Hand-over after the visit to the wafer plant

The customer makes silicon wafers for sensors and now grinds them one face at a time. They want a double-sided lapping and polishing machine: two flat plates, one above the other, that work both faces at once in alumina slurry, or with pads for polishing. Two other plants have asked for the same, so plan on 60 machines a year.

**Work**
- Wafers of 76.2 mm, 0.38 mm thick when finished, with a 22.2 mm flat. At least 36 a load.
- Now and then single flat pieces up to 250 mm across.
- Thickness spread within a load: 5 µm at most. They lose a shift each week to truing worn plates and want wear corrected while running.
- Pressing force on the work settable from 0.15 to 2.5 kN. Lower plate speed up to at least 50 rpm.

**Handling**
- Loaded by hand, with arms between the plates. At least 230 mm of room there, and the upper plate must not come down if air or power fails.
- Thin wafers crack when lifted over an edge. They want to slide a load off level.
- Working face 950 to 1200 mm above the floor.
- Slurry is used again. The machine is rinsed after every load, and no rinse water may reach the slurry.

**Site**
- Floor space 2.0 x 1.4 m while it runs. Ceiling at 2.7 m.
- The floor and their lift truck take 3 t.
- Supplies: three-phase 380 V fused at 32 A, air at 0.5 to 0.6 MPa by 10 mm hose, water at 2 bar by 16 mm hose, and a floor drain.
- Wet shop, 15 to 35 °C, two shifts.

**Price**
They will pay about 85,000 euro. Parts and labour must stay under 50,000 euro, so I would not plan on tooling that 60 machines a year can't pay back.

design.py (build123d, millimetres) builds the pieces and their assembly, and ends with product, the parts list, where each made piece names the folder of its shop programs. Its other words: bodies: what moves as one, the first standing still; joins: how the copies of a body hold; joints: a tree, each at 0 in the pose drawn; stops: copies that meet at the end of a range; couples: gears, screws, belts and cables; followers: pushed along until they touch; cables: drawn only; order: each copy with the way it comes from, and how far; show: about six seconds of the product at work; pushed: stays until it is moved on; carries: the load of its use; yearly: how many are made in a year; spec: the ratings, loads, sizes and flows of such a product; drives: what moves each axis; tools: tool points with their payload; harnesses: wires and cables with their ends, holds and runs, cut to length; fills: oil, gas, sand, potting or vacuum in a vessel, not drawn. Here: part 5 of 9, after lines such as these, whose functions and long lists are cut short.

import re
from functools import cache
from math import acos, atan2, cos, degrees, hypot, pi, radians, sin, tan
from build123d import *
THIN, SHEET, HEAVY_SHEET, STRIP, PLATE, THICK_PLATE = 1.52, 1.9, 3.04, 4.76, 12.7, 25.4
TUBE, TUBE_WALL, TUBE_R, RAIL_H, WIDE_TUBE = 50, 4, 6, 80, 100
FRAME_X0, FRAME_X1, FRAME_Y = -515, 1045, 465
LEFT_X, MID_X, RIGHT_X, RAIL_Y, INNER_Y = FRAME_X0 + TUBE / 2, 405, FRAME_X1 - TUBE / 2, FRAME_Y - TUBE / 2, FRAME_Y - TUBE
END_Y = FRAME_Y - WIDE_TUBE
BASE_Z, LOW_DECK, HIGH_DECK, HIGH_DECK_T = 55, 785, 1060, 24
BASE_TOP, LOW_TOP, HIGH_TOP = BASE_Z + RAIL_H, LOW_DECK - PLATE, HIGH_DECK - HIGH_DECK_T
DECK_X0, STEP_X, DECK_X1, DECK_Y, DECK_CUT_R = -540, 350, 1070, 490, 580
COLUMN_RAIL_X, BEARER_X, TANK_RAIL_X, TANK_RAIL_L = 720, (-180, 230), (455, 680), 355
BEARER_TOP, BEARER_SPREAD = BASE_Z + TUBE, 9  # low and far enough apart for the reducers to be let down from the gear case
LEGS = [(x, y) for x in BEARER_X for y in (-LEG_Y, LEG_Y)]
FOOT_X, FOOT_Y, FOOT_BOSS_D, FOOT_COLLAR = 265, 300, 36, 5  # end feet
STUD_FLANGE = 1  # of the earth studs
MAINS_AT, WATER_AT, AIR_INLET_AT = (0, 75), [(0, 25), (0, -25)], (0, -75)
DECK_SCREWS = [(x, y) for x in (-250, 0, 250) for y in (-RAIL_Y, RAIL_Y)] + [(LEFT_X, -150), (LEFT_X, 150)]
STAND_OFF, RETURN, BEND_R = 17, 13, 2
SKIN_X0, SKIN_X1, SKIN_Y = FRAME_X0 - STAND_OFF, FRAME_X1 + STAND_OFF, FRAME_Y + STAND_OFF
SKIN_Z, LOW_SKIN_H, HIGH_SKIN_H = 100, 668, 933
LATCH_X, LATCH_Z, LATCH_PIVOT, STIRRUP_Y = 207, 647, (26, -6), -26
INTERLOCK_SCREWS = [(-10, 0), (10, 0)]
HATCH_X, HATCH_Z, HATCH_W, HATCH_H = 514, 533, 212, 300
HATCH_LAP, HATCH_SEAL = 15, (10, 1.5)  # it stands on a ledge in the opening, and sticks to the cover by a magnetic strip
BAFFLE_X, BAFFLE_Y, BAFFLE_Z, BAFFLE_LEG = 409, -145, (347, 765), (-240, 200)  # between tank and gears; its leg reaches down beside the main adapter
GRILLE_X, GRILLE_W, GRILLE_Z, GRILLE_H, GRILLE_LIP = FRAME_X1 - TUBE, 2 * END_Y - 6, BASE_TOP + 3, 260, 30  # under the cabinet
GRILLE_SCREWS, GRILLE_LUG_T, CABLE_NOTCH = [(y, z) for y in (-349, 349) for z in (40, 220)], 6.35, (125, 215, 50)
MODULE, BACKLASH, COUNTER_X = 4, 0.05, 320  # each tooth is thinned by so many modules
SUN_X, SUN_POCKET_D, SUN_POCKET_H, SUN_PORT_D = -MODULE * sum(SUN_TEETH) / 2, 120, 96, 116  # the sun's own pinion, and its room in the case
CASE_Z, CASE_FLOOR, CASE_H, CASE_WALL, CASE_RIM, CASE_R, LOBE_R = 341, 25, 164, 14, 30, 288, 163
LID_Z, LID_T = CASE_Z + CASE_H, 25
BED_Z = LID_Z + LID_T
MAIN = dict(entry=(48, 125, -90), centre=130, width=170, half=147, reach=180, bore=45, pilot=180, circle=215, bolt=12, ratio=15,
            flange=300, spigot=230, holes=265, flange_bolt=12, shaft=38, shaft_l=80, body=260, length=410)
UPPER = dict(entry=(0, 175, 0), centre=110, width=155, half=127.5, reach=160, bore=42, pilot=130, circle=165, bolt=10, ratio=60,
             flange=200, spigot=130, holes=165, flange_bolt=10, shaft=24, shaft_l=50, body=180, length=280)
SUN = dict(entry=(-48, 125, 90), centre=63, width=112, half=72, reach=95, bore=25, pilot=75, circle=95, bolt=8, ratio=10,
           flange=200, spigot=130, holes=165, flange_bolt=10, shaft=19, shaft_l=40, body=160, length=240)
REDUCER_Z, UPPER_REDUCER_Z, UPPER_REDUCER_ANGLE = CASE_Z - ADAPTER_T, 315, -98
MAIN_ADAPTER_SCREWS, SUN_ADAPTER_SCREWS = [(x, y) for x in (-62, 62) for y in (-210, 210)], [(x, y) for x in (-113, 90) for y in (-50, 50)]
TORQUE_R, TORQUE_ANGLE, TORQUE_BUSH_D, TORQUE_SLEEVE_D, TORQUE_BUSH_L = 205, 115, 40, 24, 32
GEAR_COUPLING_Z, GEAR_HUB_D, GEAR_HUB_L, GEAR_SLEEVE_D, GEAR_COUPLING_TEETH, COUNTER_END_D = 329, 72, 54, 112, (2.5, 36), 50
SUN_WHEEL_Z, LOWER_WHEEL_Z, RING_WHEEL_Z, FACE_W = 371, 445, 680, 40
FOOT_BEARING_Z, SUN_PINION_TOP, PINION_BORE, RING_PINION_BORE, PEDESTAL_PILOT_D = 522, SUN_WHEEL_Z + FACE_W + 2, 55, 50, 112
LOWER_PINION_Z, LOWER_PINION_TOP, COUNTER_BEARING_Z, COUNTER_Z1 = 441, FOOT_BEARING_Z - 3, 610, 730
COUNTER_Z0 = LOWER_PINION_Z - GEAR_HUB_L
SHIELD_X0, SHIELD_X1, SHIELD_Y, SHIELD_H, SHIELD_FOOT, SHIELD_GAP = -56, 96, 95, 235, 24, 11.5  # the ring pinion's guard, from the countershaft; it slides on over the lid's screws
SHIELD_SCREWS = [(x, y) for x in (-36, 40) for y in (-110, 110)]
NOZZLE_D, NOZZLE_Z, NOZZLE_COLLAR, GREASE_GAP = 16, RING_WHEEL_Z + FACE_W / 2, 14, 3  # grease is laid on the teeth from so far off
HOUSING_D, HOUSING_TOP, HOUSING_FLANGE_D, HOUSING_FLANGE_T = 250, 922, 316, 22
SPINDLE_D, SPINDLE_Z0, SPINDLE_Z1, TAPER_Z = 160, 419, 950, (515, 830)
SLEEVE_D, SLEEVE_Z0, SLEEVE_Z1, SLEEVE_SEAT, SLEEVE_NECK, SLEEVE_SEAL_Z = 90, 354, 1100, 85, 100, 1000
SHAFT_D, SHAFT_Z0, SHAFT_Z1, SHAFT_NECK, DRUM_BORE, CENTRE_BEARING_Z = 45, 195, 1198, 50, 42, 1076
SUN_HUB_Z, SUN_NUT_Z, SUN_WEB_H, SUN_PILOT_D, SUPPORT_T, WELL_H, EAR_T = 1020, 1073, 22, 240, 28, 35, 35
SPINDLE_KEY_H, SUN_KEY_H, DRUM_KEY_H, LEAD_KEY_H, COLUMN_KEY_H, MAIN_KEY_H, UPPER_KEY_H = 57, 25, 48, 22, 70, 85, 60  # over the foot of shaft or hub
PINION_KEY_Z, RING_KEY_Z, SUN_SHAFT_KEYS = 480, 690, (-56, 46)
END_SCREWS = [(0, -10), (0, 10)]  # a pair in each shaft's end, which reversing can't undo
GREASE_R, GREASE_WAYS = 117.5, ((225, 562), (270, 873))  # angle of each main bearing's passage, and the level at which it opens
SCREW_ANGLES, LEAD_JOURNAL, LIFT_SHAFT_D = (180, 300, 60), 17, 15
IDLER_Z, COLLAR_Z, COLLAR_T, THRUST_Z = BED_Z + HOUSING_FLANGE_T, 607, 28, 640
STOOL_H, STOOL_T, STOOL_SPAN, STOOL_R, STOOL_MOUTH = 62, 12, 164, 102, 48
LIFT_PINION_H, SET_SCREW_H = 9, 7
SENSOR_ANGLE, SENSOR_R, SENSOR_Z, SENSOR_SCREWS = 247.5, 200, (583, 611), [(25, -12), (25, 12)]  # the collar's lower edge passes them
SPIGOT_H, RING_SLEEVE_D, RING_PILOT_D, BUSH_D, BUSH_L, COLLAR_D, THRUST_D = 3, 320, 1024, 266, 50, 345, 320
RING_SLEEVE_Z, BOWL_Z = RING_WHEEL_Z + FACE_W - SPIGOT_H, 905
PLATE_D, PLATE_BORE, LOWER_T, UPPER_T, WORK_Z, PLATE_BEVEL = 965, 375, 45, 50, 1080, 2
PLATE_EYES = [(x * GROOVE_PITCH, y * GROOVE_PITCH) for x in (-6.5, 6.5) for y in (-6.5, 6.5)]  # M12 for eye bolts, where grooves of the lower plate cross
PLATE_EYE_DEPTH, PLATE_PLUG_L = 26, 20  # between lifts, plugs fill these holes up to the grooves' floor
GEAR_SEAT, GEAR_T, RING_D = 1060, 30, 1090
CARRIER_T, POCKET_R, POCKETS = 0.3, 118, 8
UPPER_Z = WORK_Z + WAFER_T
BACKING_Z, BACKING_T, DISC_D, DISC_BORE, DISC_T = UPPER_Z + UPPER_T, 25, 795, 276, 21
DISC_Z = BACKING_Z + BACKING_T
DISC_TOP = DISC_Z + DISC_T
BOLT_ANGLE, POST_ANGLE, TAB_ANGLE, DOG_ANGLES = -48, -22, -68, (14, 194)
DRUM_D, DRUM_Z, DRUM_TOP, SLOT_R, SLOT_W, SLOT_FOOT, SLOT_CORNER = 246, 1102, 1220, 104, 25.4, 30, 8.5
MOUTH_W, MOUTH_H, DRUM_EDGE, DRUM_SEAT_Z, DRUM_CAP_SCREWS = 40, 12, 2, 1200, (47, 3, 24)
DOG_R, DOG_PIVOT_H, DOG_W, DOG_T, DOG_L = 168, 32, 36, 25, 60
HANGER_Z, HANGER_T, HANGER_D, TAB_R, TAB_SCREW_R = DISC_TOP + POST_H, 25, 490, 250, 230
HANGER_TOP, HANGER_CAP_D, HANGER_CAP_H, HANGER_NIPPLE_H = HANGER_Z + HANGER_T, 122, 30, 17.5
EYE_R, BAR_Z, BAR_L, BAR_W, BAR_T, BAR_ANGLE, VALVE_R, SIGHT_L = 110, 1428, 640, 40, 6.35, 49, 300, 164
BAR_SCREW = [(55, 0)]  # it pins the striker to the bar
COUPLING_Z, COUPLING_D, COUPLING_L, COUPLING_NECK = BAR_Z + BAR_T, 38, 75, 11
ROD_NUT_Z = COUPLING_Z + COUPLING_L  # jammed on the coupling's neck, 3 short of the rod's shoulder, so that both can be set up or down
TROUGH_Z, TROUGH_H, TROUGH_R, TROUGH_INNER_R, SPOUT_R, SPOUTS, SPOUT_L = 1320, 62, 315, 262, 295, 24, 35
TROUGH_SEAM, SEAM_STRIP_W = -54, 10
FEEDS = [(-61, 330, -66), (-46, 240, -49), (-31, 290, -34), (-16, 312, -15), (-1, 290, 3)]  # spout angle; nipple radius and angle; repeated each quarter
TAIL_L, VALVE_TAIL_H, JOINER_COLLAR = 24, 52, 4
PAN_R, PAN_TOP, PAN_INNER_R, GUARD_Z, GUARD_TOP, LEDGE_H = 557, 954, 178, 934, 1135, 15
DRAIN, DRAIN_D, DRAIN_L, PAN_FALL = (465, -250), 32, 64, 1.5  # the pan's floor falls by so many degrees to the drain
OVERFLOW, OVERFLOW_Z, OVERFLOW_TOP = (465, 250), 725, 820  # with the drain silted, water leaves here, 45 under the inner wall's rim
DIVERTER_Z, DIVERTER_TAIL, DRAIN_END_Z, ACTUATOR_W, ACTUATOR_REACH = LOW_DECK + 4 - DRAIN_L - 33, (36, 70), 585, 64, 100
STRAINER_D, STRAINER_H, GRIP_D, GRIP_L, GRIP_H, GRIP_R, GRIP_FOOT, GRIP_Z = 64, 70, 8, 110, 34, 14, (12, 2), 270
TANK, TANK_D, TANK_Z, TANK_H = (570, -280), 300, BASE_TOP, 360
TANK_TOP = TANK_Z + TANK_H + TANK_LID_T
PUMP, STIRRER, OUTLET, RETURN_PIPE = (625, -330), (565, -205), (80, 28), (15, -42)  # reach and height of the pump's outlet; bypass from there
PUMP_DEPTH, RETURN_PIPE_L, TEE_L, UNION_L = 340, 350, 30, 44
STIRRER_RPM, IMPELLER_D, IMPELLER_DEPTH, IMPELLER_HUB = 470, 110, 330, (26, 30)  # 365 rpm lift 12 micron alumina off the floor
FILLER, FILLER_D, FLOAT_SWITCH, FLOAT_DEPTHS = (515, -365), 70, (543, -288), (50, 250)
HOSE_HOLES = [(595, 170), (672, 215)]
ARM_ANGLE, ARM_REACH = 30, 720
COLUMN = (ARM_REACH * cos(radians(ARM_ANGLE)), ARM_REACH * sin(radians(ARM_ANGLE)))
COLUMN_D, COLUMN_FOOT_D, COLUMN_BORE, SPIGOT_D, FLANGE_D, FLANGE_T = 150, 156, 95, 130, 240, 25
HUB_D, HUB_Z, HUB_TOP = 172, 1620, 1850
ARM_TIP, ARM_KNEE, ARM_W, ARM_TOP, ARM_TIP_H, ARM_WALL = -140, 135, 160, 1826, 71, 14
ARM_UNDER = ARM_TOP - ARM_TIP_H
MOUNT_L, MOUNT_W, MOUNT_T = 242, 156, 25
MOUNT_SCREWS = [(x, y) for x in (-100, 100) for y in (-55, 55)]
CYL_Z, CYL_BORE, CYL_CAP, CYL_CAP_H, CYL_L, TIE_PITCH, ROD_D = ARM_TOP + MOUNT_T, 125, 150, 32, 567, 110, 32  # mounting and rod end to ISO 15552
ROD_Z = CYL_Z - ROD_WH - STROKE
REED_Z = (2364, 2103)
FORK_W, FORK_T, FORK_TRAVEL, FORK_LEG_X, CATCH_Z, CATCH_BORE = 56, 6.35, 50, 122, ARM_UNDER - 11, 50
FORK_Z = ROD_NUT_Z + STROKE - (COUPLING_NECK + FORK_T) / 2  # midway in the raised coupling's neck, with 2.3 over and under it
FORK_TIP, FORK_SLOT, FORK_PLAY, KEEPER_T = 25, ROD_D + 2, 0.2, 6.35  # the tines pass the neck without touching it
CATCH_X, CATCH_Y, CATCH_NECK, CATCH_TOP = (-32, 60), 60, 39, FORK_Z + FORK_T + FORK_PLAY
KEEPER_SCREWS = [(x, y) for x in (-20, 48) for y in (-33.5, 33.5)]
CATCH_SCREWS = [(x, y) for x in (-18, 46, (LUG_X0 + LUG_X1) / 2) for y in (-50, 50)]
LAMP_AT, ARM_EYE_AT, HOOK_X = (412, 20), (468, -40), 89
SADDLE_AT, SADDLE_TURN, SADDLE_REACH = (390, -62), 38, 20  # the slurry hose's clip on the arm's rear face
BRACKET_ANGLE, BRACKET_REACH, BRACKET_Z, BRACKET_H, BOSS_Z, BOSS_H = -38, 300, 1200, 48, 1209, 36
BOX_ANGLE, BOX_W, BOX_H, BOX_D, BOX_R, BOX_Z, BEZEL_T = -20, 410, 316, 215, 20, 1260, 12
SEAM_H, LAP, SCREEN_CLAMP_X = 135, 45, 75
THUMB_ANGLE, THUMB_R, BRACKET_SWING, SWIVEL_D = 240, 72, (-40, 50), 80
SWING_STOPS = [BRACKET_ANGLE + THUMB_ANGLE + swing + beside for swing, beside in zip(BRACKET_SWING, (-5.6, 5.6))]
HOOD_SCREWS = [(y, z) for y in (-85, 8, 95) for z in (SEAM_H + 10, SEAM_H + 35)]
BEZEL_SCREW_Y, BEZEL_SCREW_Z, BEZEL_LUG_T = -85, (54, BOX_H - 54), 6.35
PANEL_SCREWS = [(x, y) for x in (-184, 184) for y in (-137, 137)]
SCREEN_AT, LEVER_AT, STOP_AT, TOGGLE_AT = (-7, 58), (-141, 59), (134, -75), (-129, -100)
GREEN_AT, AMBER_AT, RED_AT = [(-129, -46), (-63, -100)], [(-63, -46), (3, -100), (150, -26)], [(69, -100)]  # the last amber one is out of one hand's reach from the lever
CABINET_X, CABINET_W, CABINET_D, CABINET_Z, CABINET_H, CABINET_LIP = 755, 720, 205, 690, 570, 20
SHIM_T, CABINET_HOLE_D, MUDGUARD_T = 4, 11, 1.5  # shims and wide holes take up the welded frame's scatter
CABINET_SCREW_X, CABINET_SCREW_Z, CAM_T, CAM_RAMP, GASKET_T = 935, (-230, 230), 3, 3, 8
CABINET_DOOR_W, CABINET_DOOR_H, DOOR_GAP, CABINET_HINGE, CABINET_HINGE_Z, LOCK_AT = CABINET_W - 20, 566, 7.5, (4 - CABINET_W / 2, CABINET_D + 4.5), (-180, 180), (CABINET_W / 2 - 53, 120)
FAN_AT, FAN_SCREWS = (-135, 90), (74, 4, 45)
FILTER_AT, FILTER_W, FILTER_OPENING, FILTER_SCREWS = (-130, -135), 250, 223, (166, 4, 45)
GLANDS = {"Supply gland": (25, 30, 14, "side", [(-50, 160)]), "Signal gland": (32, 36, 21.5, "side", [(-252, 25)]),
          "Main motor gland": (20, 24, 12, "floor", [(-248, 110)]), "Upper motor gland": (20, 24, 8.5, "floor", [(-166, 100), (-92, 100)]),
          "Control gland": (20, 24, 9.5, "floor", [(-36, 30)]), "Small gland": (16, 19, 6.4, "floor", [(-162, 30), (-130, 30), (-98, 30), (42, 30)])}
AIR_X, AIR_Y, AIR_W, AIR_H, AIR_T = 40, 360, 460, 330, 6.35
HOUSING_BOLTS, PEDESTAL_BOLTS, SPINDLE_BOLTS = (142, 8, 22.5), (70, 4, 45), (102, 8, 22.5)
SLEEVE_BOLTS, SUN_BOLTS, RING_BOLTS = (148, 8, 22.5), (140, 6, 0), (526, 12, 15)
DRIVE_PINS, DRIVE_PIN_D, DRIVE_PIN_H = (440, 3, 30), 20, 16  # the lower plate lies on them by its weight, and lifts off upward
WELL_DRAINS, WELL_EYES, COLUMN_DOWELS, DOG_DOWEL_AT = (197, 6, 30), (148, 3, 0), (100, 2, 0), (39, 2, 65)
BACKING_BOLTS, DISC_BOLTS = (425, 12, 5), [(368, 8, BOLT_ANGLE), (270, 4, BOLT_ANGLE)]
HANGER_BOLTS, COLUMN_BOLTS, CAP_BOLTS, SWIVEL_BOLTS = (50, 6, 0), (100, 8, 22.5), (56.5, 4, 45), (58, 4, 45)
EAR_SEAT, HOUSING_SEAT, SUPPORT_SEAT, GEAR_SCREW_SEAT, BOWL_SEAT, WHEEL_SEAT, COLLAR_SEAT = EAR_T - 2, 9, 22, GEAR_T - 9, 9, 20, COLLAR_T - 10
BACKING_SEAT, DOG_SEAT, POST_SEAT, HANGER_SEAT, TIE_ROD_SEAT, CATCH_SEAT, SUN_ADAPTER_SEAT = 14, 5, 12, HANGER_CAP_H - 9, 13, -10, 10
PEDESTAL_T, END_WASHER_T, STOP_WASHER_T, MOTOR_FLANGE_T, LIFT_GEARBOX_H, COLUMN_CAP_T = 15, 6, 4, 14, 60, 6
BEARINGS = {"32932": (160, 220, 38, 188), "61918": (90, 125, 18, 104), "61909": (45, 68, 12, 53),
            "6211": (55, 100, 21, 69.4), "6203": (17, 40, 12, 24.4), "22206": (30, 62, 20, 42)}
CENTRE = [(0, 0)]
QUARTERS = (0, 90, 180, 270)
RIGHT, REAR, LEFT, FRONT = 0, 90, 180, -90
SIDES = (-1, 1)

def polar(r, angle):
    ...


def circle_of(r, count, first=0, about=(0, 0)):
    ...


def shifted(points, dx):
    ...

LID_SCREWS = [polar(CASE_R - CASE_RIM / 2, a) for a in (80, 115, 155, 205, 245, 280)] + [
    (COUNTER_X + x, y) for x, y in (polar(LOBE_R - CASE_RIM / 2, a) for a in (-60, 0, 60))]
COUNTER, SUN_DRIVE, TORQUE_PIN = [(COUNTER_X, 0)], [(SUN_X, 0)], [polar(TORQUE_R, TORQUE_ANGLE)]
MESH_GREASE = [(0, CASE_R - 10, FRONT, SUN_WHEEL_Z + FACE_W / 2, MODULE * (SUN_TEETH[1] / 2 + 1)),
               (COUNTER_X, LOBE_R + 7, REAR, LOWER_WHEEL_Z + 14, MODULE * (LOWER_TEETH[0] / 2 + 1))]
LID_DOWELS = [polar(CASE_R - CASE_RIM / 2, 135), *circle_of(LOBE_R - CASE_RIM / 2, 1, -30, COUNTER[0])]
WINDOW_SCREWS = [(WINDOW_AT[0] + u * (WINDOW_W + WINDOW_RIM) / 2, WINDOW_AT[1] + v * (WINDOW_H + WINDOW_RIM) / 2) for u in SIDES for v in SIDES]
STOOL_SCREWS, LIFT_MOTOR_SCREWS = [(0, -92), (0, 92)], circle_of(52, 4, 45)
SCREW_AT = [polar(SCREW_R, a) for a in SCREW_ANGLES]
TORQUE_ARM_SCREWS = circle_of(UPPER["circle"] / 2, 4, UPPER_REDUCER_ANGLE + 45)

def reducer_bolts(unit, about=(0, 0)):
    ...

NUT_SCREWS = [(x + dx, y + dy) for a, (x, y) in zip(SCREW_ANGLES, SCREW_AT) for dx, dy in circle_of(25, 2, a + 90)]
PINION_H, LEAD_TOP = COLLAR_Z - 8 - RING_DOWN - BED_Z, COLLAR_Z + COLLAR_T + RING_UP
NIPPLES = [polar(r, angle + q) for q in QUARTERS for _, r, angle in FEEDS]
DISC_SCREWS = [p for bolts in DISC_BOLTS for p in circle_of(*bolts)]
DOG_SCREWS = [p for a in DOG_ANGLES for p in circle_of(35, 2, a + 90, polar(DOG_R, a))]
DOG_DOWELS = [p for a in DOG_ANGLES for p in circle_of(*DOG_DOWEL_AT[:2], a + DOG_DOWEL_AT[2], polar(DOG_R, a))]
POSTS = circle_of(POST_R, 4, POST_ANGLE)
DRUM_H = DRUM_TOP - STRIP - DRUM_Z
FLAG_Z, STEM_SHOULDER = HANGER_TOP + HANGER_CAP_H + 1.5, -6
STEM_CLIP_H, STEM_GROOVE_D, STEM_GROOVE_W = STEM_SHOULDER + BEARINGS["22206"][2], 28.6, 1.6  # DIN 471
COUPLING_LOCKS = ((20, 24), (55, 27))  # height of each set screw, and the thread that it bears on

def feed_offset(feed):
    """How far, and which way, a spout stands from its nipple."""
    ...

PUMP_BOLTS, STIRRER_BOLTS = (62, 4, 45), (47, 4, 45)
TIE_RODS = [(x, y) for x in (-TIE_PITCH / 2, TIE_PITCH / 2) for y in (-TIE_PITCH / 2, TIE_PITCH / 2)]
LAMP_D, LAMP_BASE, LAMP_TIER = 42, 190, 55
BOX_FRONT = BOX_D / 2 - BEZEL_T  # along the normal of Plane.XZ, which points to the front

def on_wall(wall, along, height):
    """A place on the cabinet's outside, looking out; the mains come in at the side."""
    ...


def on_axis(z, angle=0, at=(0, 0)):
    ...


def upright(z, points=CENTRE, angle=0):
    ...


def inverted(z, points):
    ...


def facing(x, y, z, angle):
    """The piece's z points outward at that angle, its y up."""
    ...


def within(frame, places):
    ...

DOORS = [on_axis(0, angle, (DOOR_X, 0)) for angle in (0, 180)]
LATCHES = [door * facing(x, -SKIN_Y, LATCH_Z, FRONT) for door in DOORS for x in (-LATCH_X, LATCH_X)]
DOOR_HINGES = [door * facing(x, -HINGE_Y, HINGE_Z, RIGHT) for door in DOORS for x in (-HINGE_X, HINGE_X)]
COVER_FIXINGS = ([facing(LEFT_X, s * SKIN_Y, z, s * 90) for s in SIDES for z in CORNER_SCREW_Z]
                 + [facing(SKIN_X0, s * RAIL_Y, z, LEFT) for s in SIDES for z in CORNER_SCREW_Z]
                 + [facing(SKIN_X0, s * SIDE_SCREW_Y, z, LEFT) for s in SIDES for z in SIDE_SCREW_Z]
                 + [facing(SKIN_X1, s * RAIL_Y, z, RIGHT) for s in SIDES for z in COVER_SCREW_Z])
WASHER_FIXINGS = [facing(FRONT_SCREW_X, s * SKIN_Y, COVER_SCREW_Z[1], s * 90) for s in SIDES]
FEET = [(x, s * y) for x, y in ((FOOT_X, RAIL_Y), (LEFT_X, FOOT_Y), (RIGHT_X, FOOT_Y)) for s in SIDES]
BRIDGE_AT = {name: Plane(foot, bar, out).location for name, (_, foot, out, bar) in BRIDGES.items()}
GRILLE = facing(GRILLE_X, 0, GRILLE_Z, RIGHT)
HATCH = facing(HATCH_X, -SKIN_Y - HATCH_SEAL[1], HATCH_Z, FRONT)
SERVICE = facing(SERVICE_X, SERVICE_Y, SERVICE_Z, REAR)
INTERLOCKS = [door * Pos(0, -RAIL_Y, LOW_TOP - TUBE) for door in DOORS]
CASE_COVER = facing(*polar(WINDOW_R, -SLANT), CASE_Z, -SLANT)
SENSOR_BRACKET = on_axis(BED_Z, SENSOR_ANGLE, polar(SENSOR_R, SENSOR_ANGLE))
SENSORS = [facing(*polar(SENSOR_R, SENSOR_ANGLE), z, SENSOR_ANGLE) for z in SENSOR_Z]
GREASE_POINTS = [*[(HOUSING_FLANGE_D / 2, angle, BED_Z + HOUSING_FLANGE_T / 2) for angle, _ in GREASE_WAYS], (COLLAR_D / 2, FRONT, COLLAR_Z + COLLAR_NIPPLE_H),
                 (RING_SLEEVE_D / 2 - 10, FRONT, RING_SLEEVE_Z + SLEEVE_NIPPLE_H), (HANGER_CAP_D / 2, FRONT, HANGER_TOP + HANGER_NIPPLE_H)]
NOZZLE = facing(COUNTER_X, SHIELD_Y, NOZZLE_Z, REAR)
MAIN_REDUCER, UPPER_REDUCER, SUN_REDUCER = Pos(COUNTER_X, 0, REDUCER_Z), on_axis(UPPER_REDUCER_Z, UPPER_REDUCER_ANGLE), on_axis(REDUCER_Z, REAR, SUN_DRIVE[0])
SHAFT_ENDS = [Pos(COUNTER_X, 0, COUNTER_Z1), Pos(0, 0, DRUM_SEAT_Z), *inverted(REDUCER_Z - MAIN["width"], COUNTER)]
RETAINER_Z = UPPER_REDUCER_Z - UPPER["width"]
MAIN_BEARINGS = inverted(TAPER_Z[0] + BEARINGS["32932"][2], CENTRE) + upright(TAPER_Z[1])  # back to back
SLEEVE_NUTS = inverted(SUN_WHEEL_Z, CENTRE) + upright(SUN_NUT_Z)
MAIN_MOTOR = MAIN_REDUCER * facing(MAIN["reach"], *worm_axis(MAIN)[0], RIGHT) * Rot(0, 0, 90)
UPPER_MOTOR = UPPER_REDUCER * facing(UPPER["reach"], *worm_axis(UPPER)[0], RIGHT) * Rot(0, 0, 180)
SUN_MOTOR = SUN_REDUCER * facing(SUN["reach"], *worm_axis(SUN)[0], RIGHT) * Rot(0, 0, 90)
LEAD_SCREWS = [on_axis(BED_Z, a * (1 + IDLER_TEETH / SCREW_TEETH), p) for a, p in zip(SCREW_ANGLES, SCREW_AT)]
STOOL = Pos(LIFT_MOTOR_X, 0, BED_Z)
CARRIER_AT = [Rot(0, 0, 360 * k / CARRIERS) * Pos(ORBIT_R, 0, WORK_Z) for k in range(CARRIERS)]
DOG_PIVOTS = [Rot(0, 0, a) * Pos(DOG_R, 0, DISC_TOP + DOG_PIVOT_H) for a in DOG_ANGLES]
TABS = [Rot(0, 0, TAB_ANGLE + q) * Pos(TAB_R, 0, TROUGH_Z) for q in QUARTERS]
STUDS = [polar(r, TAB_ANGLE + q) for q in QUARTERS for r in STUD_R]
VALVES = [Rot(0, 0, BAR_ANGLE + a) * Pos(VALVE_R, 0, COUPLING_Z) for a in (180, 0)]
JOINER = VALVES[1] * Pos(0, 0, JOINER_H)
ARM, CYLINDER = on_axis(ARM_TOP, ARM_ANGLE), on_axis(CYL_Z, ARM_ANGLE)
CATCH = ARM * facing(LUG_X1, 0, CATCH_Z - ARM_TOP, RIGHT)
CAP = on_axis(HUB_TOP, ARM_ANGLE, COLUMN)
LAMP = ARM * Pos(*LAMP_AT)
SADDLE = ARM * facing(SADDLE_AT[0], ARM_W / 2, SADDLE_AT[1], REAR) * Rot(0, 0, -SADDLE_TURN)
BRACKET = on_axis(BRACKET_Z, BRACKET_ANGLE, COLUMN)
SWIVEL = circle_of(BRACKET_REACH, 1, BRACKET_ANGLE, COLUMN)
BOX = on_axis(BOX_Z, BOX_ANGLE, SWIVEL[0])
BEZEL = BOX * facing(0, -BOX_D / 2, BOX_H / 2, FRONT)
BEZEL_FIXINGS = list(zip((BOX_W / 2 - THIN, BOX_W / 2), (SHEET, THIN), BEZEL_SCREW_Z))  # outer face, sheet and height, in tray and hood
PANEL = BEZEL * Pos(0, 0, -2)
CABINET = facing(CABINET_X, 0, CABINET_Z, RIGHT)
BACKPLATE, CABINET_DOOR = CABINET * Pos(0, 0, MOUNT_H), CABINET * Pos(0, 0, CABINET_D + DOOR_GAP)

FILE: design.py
CABINET_PIVOT = (CABINET_X + CABINET_HINGE[1], CABINET_HINGE[0])
CABINET_HINGES = [on_axis(CABINET_Z + z, 0, CABINET_PIVOT) for z in CABINET_HINGE_Z]
FAN, INLET = CABINET * on_wall("roof", *FAN_AT), CABINET_DOOR * Pos(*FILTER_AT)
CABINET_FIXINGS = [facing(CABINET_SCREW_X, s * (CABINET_W / 2 - SHEET), CABINET_Z + z, -s * 90) for s in SIDES for z in CABINET_SCREW_Z]
GLAND_AT = {name: [CABINET * on_wall(wall, *place) for place in places] for name, (*_, wall, places) in GLANDS.items()}
TERMINAL_LIDS = [motor * facing(unit["body"] / 2 + 50, 0, 0, RIGHT) for motor, unit in ((MAIN_MOTOR, MAIN), (UPPER_MOTOR, UPPER), (SUN_MOTOR, SUN))]
TIE_MOUNTS = [*[ARM * facing(320, s * (ARM_W / 2 - ARM_WALL), -36, -s * 90) for s in SIDES],
              *[BOX * facing(x, BOX_D / 2, z, FRONT) * Rot(0, 0, 90) for x, z in ((0, 170), (90, 130))],
              facing(DECK_X1, 330, HIGH_DECK - HIGH_DECK_T / 2, RIGHT) * Rot(0, 0, 90), CABINET * on_wall("floor", -130, 150) * inverted(-SHEET, CENTRE)[0],
              ARM * facing(445, -ARM_W / 2, -22, FRONT), ARM * Pos(255, -5), *[place * Rot(0, 0, 90) for place in inverted(LOW_TOP, [(510, -100), (510, 100)])],
              *upright(BEARER_TOP, [(x, -100) for x in TANK_RAIL_X])]
PAN_FLOOR = Location((0, 0, LOW_DECK + 2 + PAN_R * sin(radians(PAN_FALL))), (-DRAIN[1], DRAIN[0], 0), PAN_FALL)
PUMP_AT = on_axis(TANK_TOP, 90, PUMP)
BYPASS, DIVERTER = PUMP_AT * Pos(OUTLET[0], 0, OUTLET[1]), Pos(*DRAIN, DIVERTER_Z)
FEED_UNION = BYPASS * facing(TEE_L, 0, 0, RIGHT)
LOCK = CABINET_DOOR * Pos(*LOCK_AT)
EARTH_STUDS = [facing(RIGHT_X - TUBE / 2, -60, BASE_Z + RAIL_H / 2, LEFT), CABINET * on_wall("floor", -310, 130) * inverted(-SHEET, CENTRE)[0],
               CABINET_DOOR * inverted(-THIN, [(-270, -120)])[0], CABINET * on_wall("floor", -215, 150) * inverted(-SHEET, CENTRE)[0]]  # frame, both ends of the door's strap, cabinet
AIR_PLATE = facing(AIR_X, AIR_Y + 10, BASE_TOP, REAR)


def on_panel(points, angle=0):
    return within(PANEL, upright(0, points, angle))


AT = {
    "Base rail": [facing(FRAME_X0 + TUBE, s * RAIL_Y, BASE_Z + RAIL_H / 2, RIGHT) for s in SIDES],
    "Base cross rail": [facing(LEFT_X, -INNER_Y, BASE_Z + RAIL_H / 2, REAR)],
    "Base end rail": [facing(RIGHT_X, -END_Y, BASE_Z + RAIL_H / 2, REAR)],
    "Bearer": [facing(x + s * BEARER_SPREAD, -INNER_Y, BASE_Z + TUBE / 2, REAR) for x, s in zip(BEARER_X, SIDES)],
    "Cross rail": [facing(x, -INNER_Y, z - TUBE / 2, REAR) for x, z in ((TANK_RAIL_X[0], BEARER_TOP), (COLUMN_RAIL_X, HIGH_TOP))],
    "Tank rail": [facing(TANK_RAIL_X[1], -INNER_Y, BASE_Z + TUBE / 2, REAR)],
    "Tank rest": [facing(x, TANK[1] - 110, (BASE_Z + TUBE + BASE_TOP) / 2, REAR) for x in TANK_RAIL_X],
    "Left post": [Pos(LEFT_X, s * RAIL_Y, BASE_Z) for s in SIDES],
    "Middle post": [Pos(MID_X, s * RAIL_Y, BASE_TOP) for s in SIDES],
    "Right post": [on_axis(BASE_Z, 90 - s * 90, (RIGHT_X, s * INNER_Y)) for s in SIDES],
    "Column post": [Pos(COLUMN[0], RAIL_Y, BASE_TOP)],
    "Low rail": [facing(FRAME_X0 + TUBE, s * RAIL_Y, LOW_TOP - TUBE / 2, RIGHT) for s in SIDES],
    "Low end rail": [facing(LEFT_X, -INNER_Y, LOW_TOP - TUBE / 2, REAR)],
    "High rail": [facing(MID_X + TUBE / 2, s * RAIL_Y, HIGH_TOP - TUBE / 2, RIGHT) for s in SIDES],
    "High end rail": [facing(RIGHT_X, -END_Y, HIGH_TOP - TUBE / 2, REAR)],
    "Case leg": upright(BEARER_TOP, LEGS),
    "Foot boss": upright(BASE_Z - FOOT_COLLAR, FEET),
    "Levelling screw": upright(0, FEET),
    "Foot nut": inverted(BASE_Z - FOOT_COLLAR, FEET),
    "Cover boss": [p * Pos(0, 0, -STAND_OFF) for p in COVER_FIXINGS + WASHER_FIXINGS],
    "Riser": [Pos(STEP_X, s * (DECK_Y - 25), LOW_TOP) for s in SIDES],
    "Latch keeper": [door * Pos(x, 6 - FRAME_Y, LOW_TOP - TUBE) for door in DOORS for x in (-LATCH_X, LATCH_X)],
    "High deck": upright(HIGH_TOP),
    "Low deck": upright(LOW_TOP),
    "Deck rivet nut": upright(LOW_TOP, DECK_SCREWS),
    "Deck screw": upright(LOW_DECK, DECK_SCREWS),
    "Cable bridge": list(BRIDGE_AT.values()),
    "Earth stud": EARTH_STUDS,
    "Earth nut": [stud * Pos(0, 0, STUD_FLANGE + z) for z in (0, 6.1) for stud in EARTH_STUDS],
    "Service plate": [SERVICE],
    "Mains gland": [SERVICE * Pos(*MAINS_AT)],
    "Mains gland nut": within(SERVICE, inverted(-HEAVY_SHEET, [MAINS_AT])),
    "Water union": within(SERVICE, upright(0, WATER_AT)),
    "Water union nut": within(SERVICE, inverted(-HEAVY_SHEET, WATER_AT)),
    "Air union": [SERVICE * Pos(*AIR_INLET_AT)],
    "Air union nut": within(SERVICE, inverted(-HEAVY_SHEET, [AIR_INLET_AT])),
    "Door switch": INTERLOCKS,
    "Door switch screw": [p for switch in INTERLOCKS for p in within(switch, inverted(-18, INTERLOCK_SCREWS))],

    "Louvred door": [door * facing(0, -SKIN_Y, SKIN_Z + LOW_SKIN_H / 2, FRONT) for door in DOORS],
    "Latch body": LATCHES,
    "Latch lever": LATCHES,
    "Latch stirrup": [p * Pos(0, STIRRUP_Y) for p in LATCHES],
    "Latch screw": [p * inverted(-15.5, [(0, STIRRUP_Y)])[0] for p in LATCHES],
    "Door hinge pin": DOOR_HINGES,
    "Door hinge socket": DOOR_HINGES,
    "Corner cover": [on_axis(SKIN_Z, 0, (SKIN_X0, -SKIN_Y)), on_axis(SKIN_Z, -90, (SKIN_X0, SKIN_Y))],
    "Left cover": [facing(SKIN_X0, 0, SKIN_Z + LOW_SKIN_H / 2, LEFT)],
    "Front cover": [Pos(SKIN_X1, -SKIN_Y, SKIN_Z)],
    "Rear cover": [Pos(SKIN_X1, SKIN_Y, SKIN_Z)],
    "Hatch plate": [HATCH],
    "Hatch seal": [HATCH],
    "Hatch ledge": [Pos(HATCH_X, -SKIN_Y - HATCH_SEAL[1], HATCH_Z - HATCH_H / 2 + HATCH_LAP)],
    "Tank baffle": [facing(BAFFLE_X, 0, 0, RIGHT)],
    "End grille": [GRILLE],
    "Grille lug": [Location((GRILLE_X, y, GRILLE_Z + z), (90 if y < 0 else -90, 0, 0)) for y, z in GRILLE_SCREWS],
    "Cover washer": WASHER_FIXINGS,
    "Cover screw": COVER_FIXINGS + [p * Pos(0, 0, MUDGUARD_T) for p in WASHER_FIXINGS] + within(GRILLE, upright(THIN, GRILLE_SCREWS)),

    "Gear case": upright(CASE_Z),
    "Case screw": upright(CASE_Z + EAR_SEAT, LEGS),
    "Case cover": [CASE_COVER],
    "Case cover screw": within(CASE_COVER, upright(HEAVY_SHEET, WINDOW_SCREWS)),
    "Lid dowel": upright(LID_Z - 16, LID_DOWELS),
    "Case lid": upright(LID_Z),
    "Lid screw": upright(BED_Z, LID_SCREWS),
    "Main reducer": [MAIN_REDUCER],
    "Main worm wheel": [MAIN_REDUCER],
    "Main worm": [MAIN_MOTOR],
    "Main motor": [MAIN_MOTOR],
    "Main motor shaft": [MAIN_MOTOR],
    "Main motor bolt": within(MAIN_MOTOR, upright(MOTOR_FLANGE_T, circle_of(MAIN["holes"] / 2, 4, 45))),
    "Main reducer screw": upright(CASE_Z, reducer_bolts(MAIN, COUNTER[0])),
    "Main adapter": [MAIN_REDUCER],
    "Main adapter screw": inverted(REDUCER_Z, shifted(MAIN_ADAPTER_SCREWS, COUNTER_X)),
    "Drive shaft": [MAIN_REDUCER],
    "Drive shaft key": upright(GEAR_COUPLING_Z + GEAR_HUB_L / 2, shifted(COUNTER, (MAIN["bore"] - RING_PINION_BORE) / 2)),
    "Coupling hub": upright(GEAR_COUPLING_Z, COUNTER),
    "Coupling sleeve": upright(COUNTER_Z0, COUNTER),
    "Sun reducer": [SUN_REDUCER],
    "Sun worm wheel": upright(REDUCER_Z, SUN_DRIVE),
    "Sun worm": [SUN_MOTOR],
    "Sun motor": [SUN_MOTOR],
    "Sun motor shaft": [SUN_MOTOR],
    "Sun motor bolt": within(SUN_MOTOR, upright(MOTOR_FLANGE_T, circle_of(SUN["holes"] / 2, 4, 45))),
    "Sun reducer screw": upright(REDUCER_Z + SUN_ADAPTER_SEAT, reducer_bolts(SUN, SUN_DRIVE[0])),
    "Sun adapter": upright(REDUCER_Z, SUN_DRIVE),
    "Sun adapter screw": inverted(REDUCER_Z, shifted(SUN_ADAPTER_SCREWS, SUN_X)),
    "Sun shaft": upright(REDUCER_Z, SUN_DRIVE),
    "Sun shaft key": [Pos(SUN_X, 0, REDUCER_Z + z) for z in SUN_SHAFT_KEYS],
    "Upper reducer": [UPPER_REDUCER],
    "Upper worm wheel": upright(UPPER_REDUCER_Z),
    "Upper worm": [UPPER_MOTOR],
    "Upper motor": [UPPER_MOTOR],
    "Upper motor shaft": [UPPER_MOTOR],
    "Upper motor bolt": within(UPPER_MOTOR, upright(MOTOR_FLANGE_T, circle_of(UPPER["holes"] / 2, 4, 45))),
    "Upper reducer screw": upright(UPPER_REDUCER_Z + PLATE, TORQUE_ARM_SCREWS),
    "Torque arm": upright(UPPER_REDUCER_Z),
    "Torque bush": upright(CASE_Z - TORQUE_BUSH_L + 3, TORQUE_PIN),
    "Torque bush sleeve": upright(CASE_Z - TORQUE_BUSH_L, TORQUE_PIN),
    "Torque arm screw": inverted(CASE_Z - TORQUE_BUSH_L, TORQUE_PIN),
    "Reducer spacer": upright(UPPER_REDUCER_Z),
    "Reducer retainer": upright(RETAINER_Z),
    "Retainer screw": inverted(RETAINER_Z - END_WASHER_T, END_SCREWS),
    "Countershaft": upright(COUNTER_Z0, COUNTER),
    "Main reducer key": upright(REDUCER_Z + 1 - MAIN["width"] + MAIN_KEY_H, COUNTER),
    "Pinion key": upright(PINION_KEY_Z, COUNTER),
    "Coupling key": upright(COUNTER_Z0 + GEAR_HUB_L / 2, COUNTER),
    "Ring pinion key": upright(RING_KEY_Z, COUNTER),
    "Sun pinion": upright(REDUCER_Z, SUN_DRIVE),
    "Lower pinion": inverted(LOWER_PINION_TOP, COUNTER),
    "Ring pinion": upright(COUNTER_BEARING_Z + BEARINGS["6211"][2], COUNTER),
    "End washer": SHAFT_ENDS,
    "End lock washer": [p * Pos(*at, END_WASHER_T) for p in SHAFT_ENDS for at in END_SCREWS],
    "End screw": [p * Pos(*at, END_WASHER_T + 0.5) for p in SHAFT_ENDS for at in END_SCREWS],
    "Pedestal": upright(BED_Z, COUNTER),
    "Pedestal screw": upright(BED_Z + PEDESTAL_T, circle_of(*PEDESTAL_BOLTS, COUNTER[0])),
    "Pinion guard": upright(BED_Z, COUNTER),
    "Guard apron": [facing(COUNTER_X + SHIELD_X1, 0, 0, RIGHT)],
    "Grease nozzle": [NOZZLE],
    "Guard screw": within(Pos(COUNTER_X, 0, BED_Z), upright(SHEET, SHIELD_SCREWS)),
    "Foot bearing inner": upright(FOOT_BEARING_Z, COUNTER),
    "Foot bearing outer": upright(FOOT_BEARING_Z, COUNTER),
    "Pinion spacer": upright(LOWER_PINION_TOP, COUNTER),
    "Pedestal bearing inner": upright(COUNTER_BEARING_Z, COUNTER),
    "Pedestal bearing outer": upright(COUNTER_BEARING_Z, COUNTER),

    "Spindle housing": upright(BED_Z),
    "Housing screw": upright(BED_Z + HOUSING_SEAT, circle_of(*HOUSING_BOLTS)),
    "Main bearing inner": MAIN_BEARINGS,
    "Main bearing outer": MAIN_BEARINGS,
    "Spindle seal": upright(HOUSING_TOP - 17),
    "Lower spindle": upright(SPINDLE_Z0),
    "Spindle key": upright(SPINDLE_Z0 + SPINDLE_KEY_H),
    "Lower wheel": upright(LOWER_WHEEL_Z),
    "Spindle nut": inverted(LOWER_WHEEL_Z, CENTRE),
    "Spindle tab washer": inverted(LOWER_WHEEL_Z, CENTRE),
    "Sun bearing inner": [on_axis(SPINDLE_Z0), on_axis(SPINDLE_Z1 - BEARINGS["61918"][2])],
    "Sun bearing outer": [on_axis(SPINDLE_Z0), on_axis(SPINDLE_Z1 - BEARINGS["61918"][2])],
    "Sun sleeve": upright(SLEEVE_Z0),
    "Sun spacer": upright(SPINDLE_Z0 + BEARINGS["61918"][2]),
    "Sun key": [on_axis(z + SUN_KEY_H) for z in (SUN_WHEEL_Z, SUN_HUB_Z)],
    "Sun wheel": upright(SUN_WHEEL_Z),
    "Sleeve nut": SLEEVE_NUTS,
    "Sleeve tab washer": SLEEVE_NUTS,
    "Sleeve seal": upright(SLEEVE_SEAL_Z),
    "Centre bearing inner": [on_axis(SLEEVE_Z0), on_axis(CENTRE_BEARING_Z)],
    "Centre bearing outer": [on_axis(SLEEVE_Z0), on_axis(CENTRE_BEARING_Z)],
    "Centre shaft": upright(SHAFT_Z0),
    "Centre spacer": upright(SLEEVE_Z0 + BEARINGS["61909"][2]),
    "Centre nut": inverted(SLEEVE_Z0, CENTRE),
    "Centre tab washer": inverted(SLEEVE_Z0, CENTRE),
    "Centre seal": upright(SLEEVE_Z1 - 9),
    "Upper reducer key": upright(SHAFT_Z0 + UPPER_KEY_H),
    "Drum key": [on_axis(DRUM_Z + DRUM_KEY_H, angle) for angle in (RIGHT, LEFT)],
    "Driver drum": upright(DRUM_Z),
    "Drum cap": upright(DRUM_Z + DRUM_H),
    "Drum cap screw": upright(DRUM_TOP, circle_of(*DRUM_CAP_SCREWS)),
    "Sun hub": upright(SUN_HUB_Z),
    "Sun gear": upright(GEAR_SEAT),
    "Sun screw": upright(GEAR_SEAT + GEAR_SCREW_SEAT, circle_of(*SUN_BOLTS)),
    "Support plate": upright(SPINDLE_Z1),
    "Support screw": upright(SPINDLE_Z1 + SUPPORT_SEAT, circle_of(*SPINDLE_BOLTS)),
    "Lower plate": upright(WORK_Z - LOWER_T),
    "Plate plug": upright(WORK_Z - PLATE_EYE_DEPTH + PLATE_PLUG_L, PLATE_EYES),
    "Drive pin": inverted(WORK_Z - LOWER_T + DRIVE_PIN_H, circle_of(*DRIVE_PINS)),
    "Carrier": CARRIER_AT,
    "Wafer": [carrier * Rot(0, 0, 360 * k / POCKETS) * Pos(POCKET_R, 0) for carrier in CARRIER_AT for k in range(POCKETS)],
    "Gauge blank": CARRIER_AT,

    "Ring gear": upright(GEAR_SEAT),
    "Ring screw": upright(GEAR_SEAT + GEAR_SCREW_SEAT, circle_of(*RING_BOLTS)),
    "Ring bowl": upright(BOWL_Z),
    "Ring seal": upright(BOWL_Z),
    "Bowl screw": upright(BOWL_Z + BOWL_SEAT, circle_of(*SLEEVE_BOLTS)),
    "Ring sleeve": upright(RING_SLEEVE_Z),
    "Ring bush": [on_axis(RING_SLEEVE_Z), on_axis(BOWL_Z - BUSH_L)],
    "Ring wheel": upright(RING_WHEEL_Z),
    "Ring wheel screw": inverted(RING_WHEEL_Z + WHEEL_SEAT, circle_of(*SLEEVE_BOLTS)),
    "Thrust bearing lower": upright(THRUST_Z),
    "Thrust bearing upper": upright(THRUST_Z),
    "Lift collar": upright(COLLAR_Z),
    "Lead nut": [on_axis(COLLAR_Z, a, p) for a, p in zip(SCREW_ANGLES, SCREW_AT)],
    "Lead nut screw": upright(COLLAR_Z + COLLAR_SEAT, NUT_SCREWS),
    "Lead screw": LEAD_SCREWS,
    "Lead key": [p * Pos(0, 0, LEAD_KEY_H) for p in LEAD_SCREWS],
    "Screw pinion": LEAD_SCREWS,
    "Lead bearing inner": upright(BED_Z - 12, SCREW_AT),
    "Lead bearing outer": upright(BED_Z - 12, SCREW_AT),
    "Stop washer": upright(LEAD_TOP, SCREW_AT) + upright(SUN_PINION_TOP, SUN_DRIVE),
    "Stop screw": upright(LEAD_TOP + STOP_WASHER_T, SCREW_AT) + upright(SUN_PINION_TOP + STOP_WASHER_T, SUN_DRIVE),
    "Idler ring": upright(IDLER_Z),
    "Motor stool": [STOOL],
    "Stool screw": within(STOOL, upright(STOOL_H, STOOL_SCREWS)),
    "Lift motor": [STOOL * Pos(0, 0, STOOL_H)],
    "Lift motor shaft": [STOOL * Pos(0, 0, STOOL_H)],
    "Lift motor screw": within(STOOL, upright(STOOL_H + LIFT_GEARBOX_H, LIFT_MOTOR_SCREWS)),
    "Lift pinion": [STOOL * Pos(0, 0, LIFT_PINION_H)],
    "Pinion set screw": [STOOL * facing(-17.5, 0, LIFT_PINION_H + SET_SCREW_H, LEFT)],
    "Sensor bracket": [SENSOR_BRACKET],
    "Sensor screw": within(SENSOR_BRACKET, upright(HEAVY_SHEET, SENSOR_SCREWS)),
    "Lift sensor": [p * Pos(0, 0, COLLAR_D / 2 + 2 - SENSOR_R) for p in SENSORS],
    "Sensor nut": [p * side for p in SENSORS for side in (Rot(180, 0, 0), Pos(0, 0, HEAVY_SHEET))],
    "Grease nipple": [facing(*polar(r, angle), z, angle) for r, angle, z in GREASE_POINTS]
    + [Pos(x, 0) * facing(*polar(r, angle), z, angle) for x, r, angle, z, _ in MESH_GREASE] + [NOZZLE * Pos(0, 0, NOZZLE_COLLAR)],
    "Grease plug": inverted(LID_Z, [polar(GREASE_R, angle) for angle, _ in GREASE_WAYS]),

    "Upper plate": upright(UPPER_Z),
    "Edge tape": upright(BACKING_Z - 46),
    "Backing plate": upright(BACKING_Z),

    "Backing screw": upright(BACKING_Z + BACKING_SEAT, circle_of(*BACKING_BOLTS)),
    "Top disc": upright(DISC_Z),
    "Disc washer": upright(DISC_TOP, DISC_SCREWS),
    "Disc screw": upright(DISC_TOP + 2.5, DISC_SCREWS),
    "Dog bracket": [p * Pos(0, 0, -DOG_PIVOT_H) for p in DOG_PIVOTS],
    "Dog screw": upright(DISC_TOP + DOG_SEAT, DOG_SCREWS),
    "Dog pin": [p * facing(0, -25, 0, REAR) for p in DOG_PIVOTS],
    "Dog dowel": upright(DISC_TOP - 10, DOG_DOWELS),
    "Dog washer": [p * facing(0, DOG_T / 2, 0, REAR) for p in DOG_PIVOTS],
    "Drive dog": DOG_PIVOTS,
    "Dog knob": [p * facing(DOG_W / 2, 0, 30, RIGHT) for p in DOG_PIVOTS],
    "Hanger post": upright(DISC_TOP, POSTS),
    "Post screw": upright(HANGER_Z + POST_SEAT, POSTS),
    "Hanger plate": upright(HANGER_Z),
    "Hanger housing": upright(HANGER_TOP),
    "Hanger screw": upright(HANGER_TOP + HANGER_SEAT, circle_of(*HANGER_BOLTS)),
    "Hanger bearing inner": upright(HANGER_TOP + STEM_SHOULDER),
    "Hanger bearing outer": upright(HANGER_TOP + STEM_SHOULDER),
    "Stem circlip": upright(HANGER_TOP + STEM_CLIP_H),
    "Hanger seal": upright(HANGER_TOP + HANGER_CAP_H - 7),
    "Hanger eye bolt": upright(HANGER_TOP, circle_of(EYE_R, 2, ARM_ANGLE), ARM_ANGLE + 80),
    "Hanger stem": upright(HANGER_TOP),
    "Striker": upright(FLAG_Z, angle=BAR_ANGLE),
    "Stem nut": [on_axis(FLAG_Z + HEAVY_SHEET), on_axis(BAR_Z - 12)],
    "Rod coupling": upright(COUPLING_Z),
    "Coupling set screw": [facing(0, -thread / 2 - 6, COUPLING_Z + z, FRONT) for z, thread in COUPLING_LOCKS],
    "Rod nut": upright(ROD_NUT_Z),

    "Feed bar": upright(BAR_Z, angle=BAR_ANGLE),
    "Bar screw": within(on_axis(BAR_Z, BAR_ANGLE), upright(BAR_T, BAR_SCREW)),
    "Feed valve": VALVES,
    "Nozzle nut": [p * Pos(0, 0, -BAR_T - 6) for p in VALVES],
    "Valve plug": [p * facing(0, 0, 24, RIGHT) for p in VALVES],
    "Sight tube": [VALVES[1] * Pos(0, 0, VALVE_TAIL_H)],
    "Rinse joiner": [JOINER],
    "Feed hose end": [VALVES[0] * Pos(0, 0, VALVE_TAIL_H), FEED_UNION * Pos(0, 0, UNION_L - TAIL_L)],
    "Trough floor": upright(TROUGH_Z),
    "Trough outer wall": upright(TROUGH_Z + SHEET, angle=TROUGH_SEAM),
    "Seam strip": [facing(*polar(TROUGH_R, TROUGH_SEAM), TROUGH_Z + SHEET, TROUGH_SEAM)],
    "Trough inner wall": upright(TROUGH_Z + SHEET),
    "Spout": upright(TROUGH_Z - SPOUT_L, circle_of(SPOUT_R, SPOUTS, FEEDS[0][0])),
    "Weld stud": upright(TROUGH_Z - 16, STUDS),
    "Stud nut": inverted(TROUGH_Z - HEAVY_SHEET, STUDS),
    "Trough bracket": TABS,
    "Trough screw": upright(HANGER_TOP + HEAVY_SHEET, circle_of(TAB_SCREW_R, 4, TAB_ANGLE)),
    "Nipple": upright(DISC_TOP, NIPPLES),
    **{f"Slurry tube {letter}": [on_axis(DISC_TOP + 8, feed_offset(feed)[1] + q, polar(feed[1], feed[2] + q)) for q in QUARTERS]
       for letter, feed in zip("ABCDE", FEEDS)},
    "Pan floor": [PAN_FLOOR],
    "Pan wall": upright(LOW_DECK),
    "Pan inner wall": upright(LOW_DECK - 10),
    "Guard rest": upright(GUARD_Z - LEDGE_H),
    "Drain stub": upright(LOW_DECK + 4 - DRAIN_L, [DRAIN]),
    "Overflow pipe": upright(OVERFLOW_Z, [OVERFLOW]),
    "Drain valve": [DIVERTER],
    "Drain plug": [DIVERTER],
    "Drain hose": upright(DRAIN_END_Z, [DRAIN]),
    "Waste hose end": [DIVERTER * facing(-DIVERTER_TAIL[0], 0, 0, LEFT), Pos(*OVERFLOW, OVERFLOW_Z)],
    "Splash guard": upright(GUARD_Z),
    "Tank floor": upright(TANK_Z, [TANK]),
    "Tank wall": upright(TANK_Z + SHEET, [TANK]),
    "Tank handle": [Pos(*TANK) * facing(*polar(TANK_D / 2, a), TANK_Z + GRIP_Z, a) * Rot(0, 0, 90) for a in (FRONT, REAR)],
    "Strainer": upright(TANK_TOP, [DRAIN]),
    "Tank lid": upright(TANK_Z + TANK_H, [TANK]),
    "Pump": [PUMP_AT],
    "Pump rotor": [PUMP_AT],
    "Bypass valve": [BYPASS],
    "Feed union": [FEED_UNION],
    "Bypass plug": [BYPASS * Pos(RETURN_PIPE[0], -24)],
    "Rinse solenoid": [SERVICE * Pos(0, 0, -24)],
    "Deck grommet": upright(HIGH_DECK, HOSE_HOLES),
    "Drain clip": [DIVERTER * Pos(0, 0, -58), DIVERTER * facing(-49, 0, 0, LEFT), Pos(*OVERFLOW, OVERFLOW_Z + 12)],
    "Feed clip": [valve * Pos(0, 0, 58) for valve in VALVES] + [FEED_UNION * Pos(0, 0, 26), JOINER * Pos(0, 0, -20)],
    "Hose saddle": [SADDLE],
    "Saddle screw": within(SADDLE, upright(1, circle_of(SADDLE_REACH, 2, 90))),
    "Rinse hose end": [SERVICE * Pos(*WATER_AT[0], 10), JOINER],
    "Rinse clip": [SERVICE * Pos(*WATER_AT[0], 20), JOINER * Pos(0, 0, 8)],
    "Lid pin": inverted(TANK_Z + TANK_H, circle_of(TANK_D / 2 - THIN - 5.3, 3, 20, TANK)),
    "Stirrer": upright(TANK_TOP, [STIRRER]),
    "Stirrer shaft": upright(TANK_TOP, [STIRRER]),
    "Stirrer paddle": upright(TANK_TOP - IMPELLER_DEPTH, [STIRRER]),
    "Impeller set screw": [facing(STIRRER[0] + 14, STIRRER[1], TANK_TOP - IMPELLER_DEPTH + IMPELLER_HUB[1] - 7, RIGHT)],
    "Filler cap": upright(TANK_TOP, [FILLER]),
    "Float switch": upright(TANK_TOP, [FLOAT_SWITCH]),
    "Float switch nut": upright(TANK_TOP, [FLOAT_SWITCH]),
    "Tank lid screw": upright(TANK_TOP + 8, circle_of(*PUMP_BOLTS, PUMP) + circle_of(*STIRRER_BOLTS, STIRRER)),

    "Column": upright(HIGH_DECK, [COLUMN], ARM_ANGLE + 180),
    "Column flange": upright(HIGH_DECK, [COLUMN]),
    "Column washer": upright(HIGH_DECK + FLANGE_T, circle_of(*COLUMN_BOLTS, COLUMN)),
    "Column screw": upright(HIGH_DECK + FLANGE_T + 3, circle_of(*COLUMN_BOLTS, COLUMN)),
    "Column dowel": upright(HIGH_DECK - 18, circle_of(*COLUMN_DOWELS, COLUMN)),
    "Column key": upright(HUB_Z + COLUMN_KEY_H, [COLUMN], ARM_ANGLE + 180),
    "Swing stop": [Pos(*COLUMN) * facing(*polar(THUMB_R - 9.4, a), BRACKET_Z + BRACKET_H / 2, a) for a in SWING_STOPS],
    "Tie mount": TIE_MOUNTS,
    "Arm": [ARM],
    "Column cap": [CAP],
    "Cap screw": within(CAP, upright(COLUMN_CAP_T, circle_of(*CAP_BOLTS))),
    "Arm eye bolt": [ARM * on_axis(0, 70, ARM_EYE_AT)],
    "Hose eye": [ARM * facing(HOOK_X, -ARM_W / 2, -48, FRONT) * Rot(0, 0, 15)],
    "Cylinder plate": [ARM],
    "Mount screw": within(ARM, upright(MOUNT_T, MOUNT_SCREWS)),
    "Lift cylinder": [CYLINDER],
    "Cylinder head": [CYLINDER],
    "Cylinder cap": [CYLINDER],
    "Tie rod": within(CYLINDER, upright(0, TIE_RODS)),
    "Piston rod": upright(ROD_Z, angle=ARM_ANGLE),
    "Cylinder screw": within(ARM, inverted(TIE_ROD_SEAT, TIE_RODS)),
    "Check valve": [CYLINDER * facing(CYL_CAP / 2, 0, CYL_CAP_H / 2, RIGHT)],
    "Air fitting": [CYLINDER * facing(CYL_CAP / 2, 0, CYL_L - CYL_CAP_H / 2, RIGHT)],
    "Reed band": [on_axis(z - 4) for z in REED_Z],
    "Reed switch": [on_axis(z, angle) for z, angle in zip(REED_Z, (-92, -70))],
    "Catch block": upright(ARM_UNDER, angle=ARM_ANGLE),
    "Catch fork": upright(FORK_Z, angle=ARM_ANGLE),
    "Fork leg": [ARM * facing(FORK_LEG_X, 0, CATCH_Z - ARM_TOP, LEFT)],
    "Fork keeper": upright(CATCH_TOP, angle=ARM_ANGLE),
    "Keeper screw": within(ARM, upright(CATCH_TOP + KEEPER_T - ARM_TOP, KEEPER_SCREWS)),
    "Catch lug": upright(ARM_UNDER, angle=ARM_ANGLE),
    "Catch cylinder": [CATCH],
    "Catch rod": [CATCH],
    "Catch nut": [ARM * facing(FORK_LEG_X - STRIP, 0, CATCH_Z - ARM_TOP, LEFT)],
    "Catch screw": within(ARM, inverted(CATCH_SEAT - ARM_TIP_H, CATCH_SCREWS)),
    "Lamp pole": [LAMP],
    **{f"{colour} lens": [LAMP * Pos(0, 0, LAMP_BASE + k * LAMP_TIER)] for k, colour in enumerate(("Green", "Amber", "Red"))},

    "Box bracket": [BRACKET],
    "Thumb screw": [BRACKET * facing(*polar(THUMB_R, THUMB_ANGLE), BRACKET_H / 2, THUMB_ANGLE)],
    "Box swivel": upright(BOSS_Z + BOSS_H, SWIVEL, BOX_ANGLE),
    "Friction washer": upright(BOSS_Z - 3, SWIVEL),
    "Swivel nut": upright(BOSS_Z - 18, SWIVEL),
    "Swivel screw": within(BOX, upright(SHEET, circle_of(*SWIVEL_BOLTS))),
    "Box tray": [BOX],
    "Box hood": [BOX],
    "Hood rivet nut": [BOX * facing(s * (BOX_W / 2 - THIN), y, z, 90 - s * 90) for s in SIDES for y, z in HOOD_SCREWS],
    "Hood screw": [BOX * facing(s * BOX_W / 2, y, z, 90 - s * 90) for s in SIDES for y, z in HOOD_SCREWS],
    "Box back": [BOX * facing(0, BOX_D / 2, BOX_H / 2, REAR)],
    "Box bezel": [BEZEL],
    "Bezel lug": [BOX * facing(s * (x - t - BEZEL_LUG_T / 2), -BOX_FRONT, z, REAR) for x, t, z in BEZEL_FIXINGS for s in SIDES],
    "Bezel screw": [BOX * facing(s * x, BEZEL_SCREW_Y, z, 90 - s * 90) for x, _, z in BEZEL_FIXINGS for s in SIDES],
    "Control panel": [PANEL],
    "Panel screw": on_panel(PANEL_SCREWS),
    "Touch screen": on_panel([SCREEN_AT]),
    "Screen glass": on_panel([SCREEN_AT]),
    "Screen clamp": [PANEL * on_axis(0, a, SCREEN_AT) * Pos(SCREEN_CLAMP_X, 0) for a in (0, 180)],
    "Screen screw": within(PANEL, inverted(-45.5, circle_of(SCREEN_CLAMP_X, 2, 0, SCREEN_AT))),
    "Button body": on_panel(GREEN_AT + AMBER_AT + RED_AT),
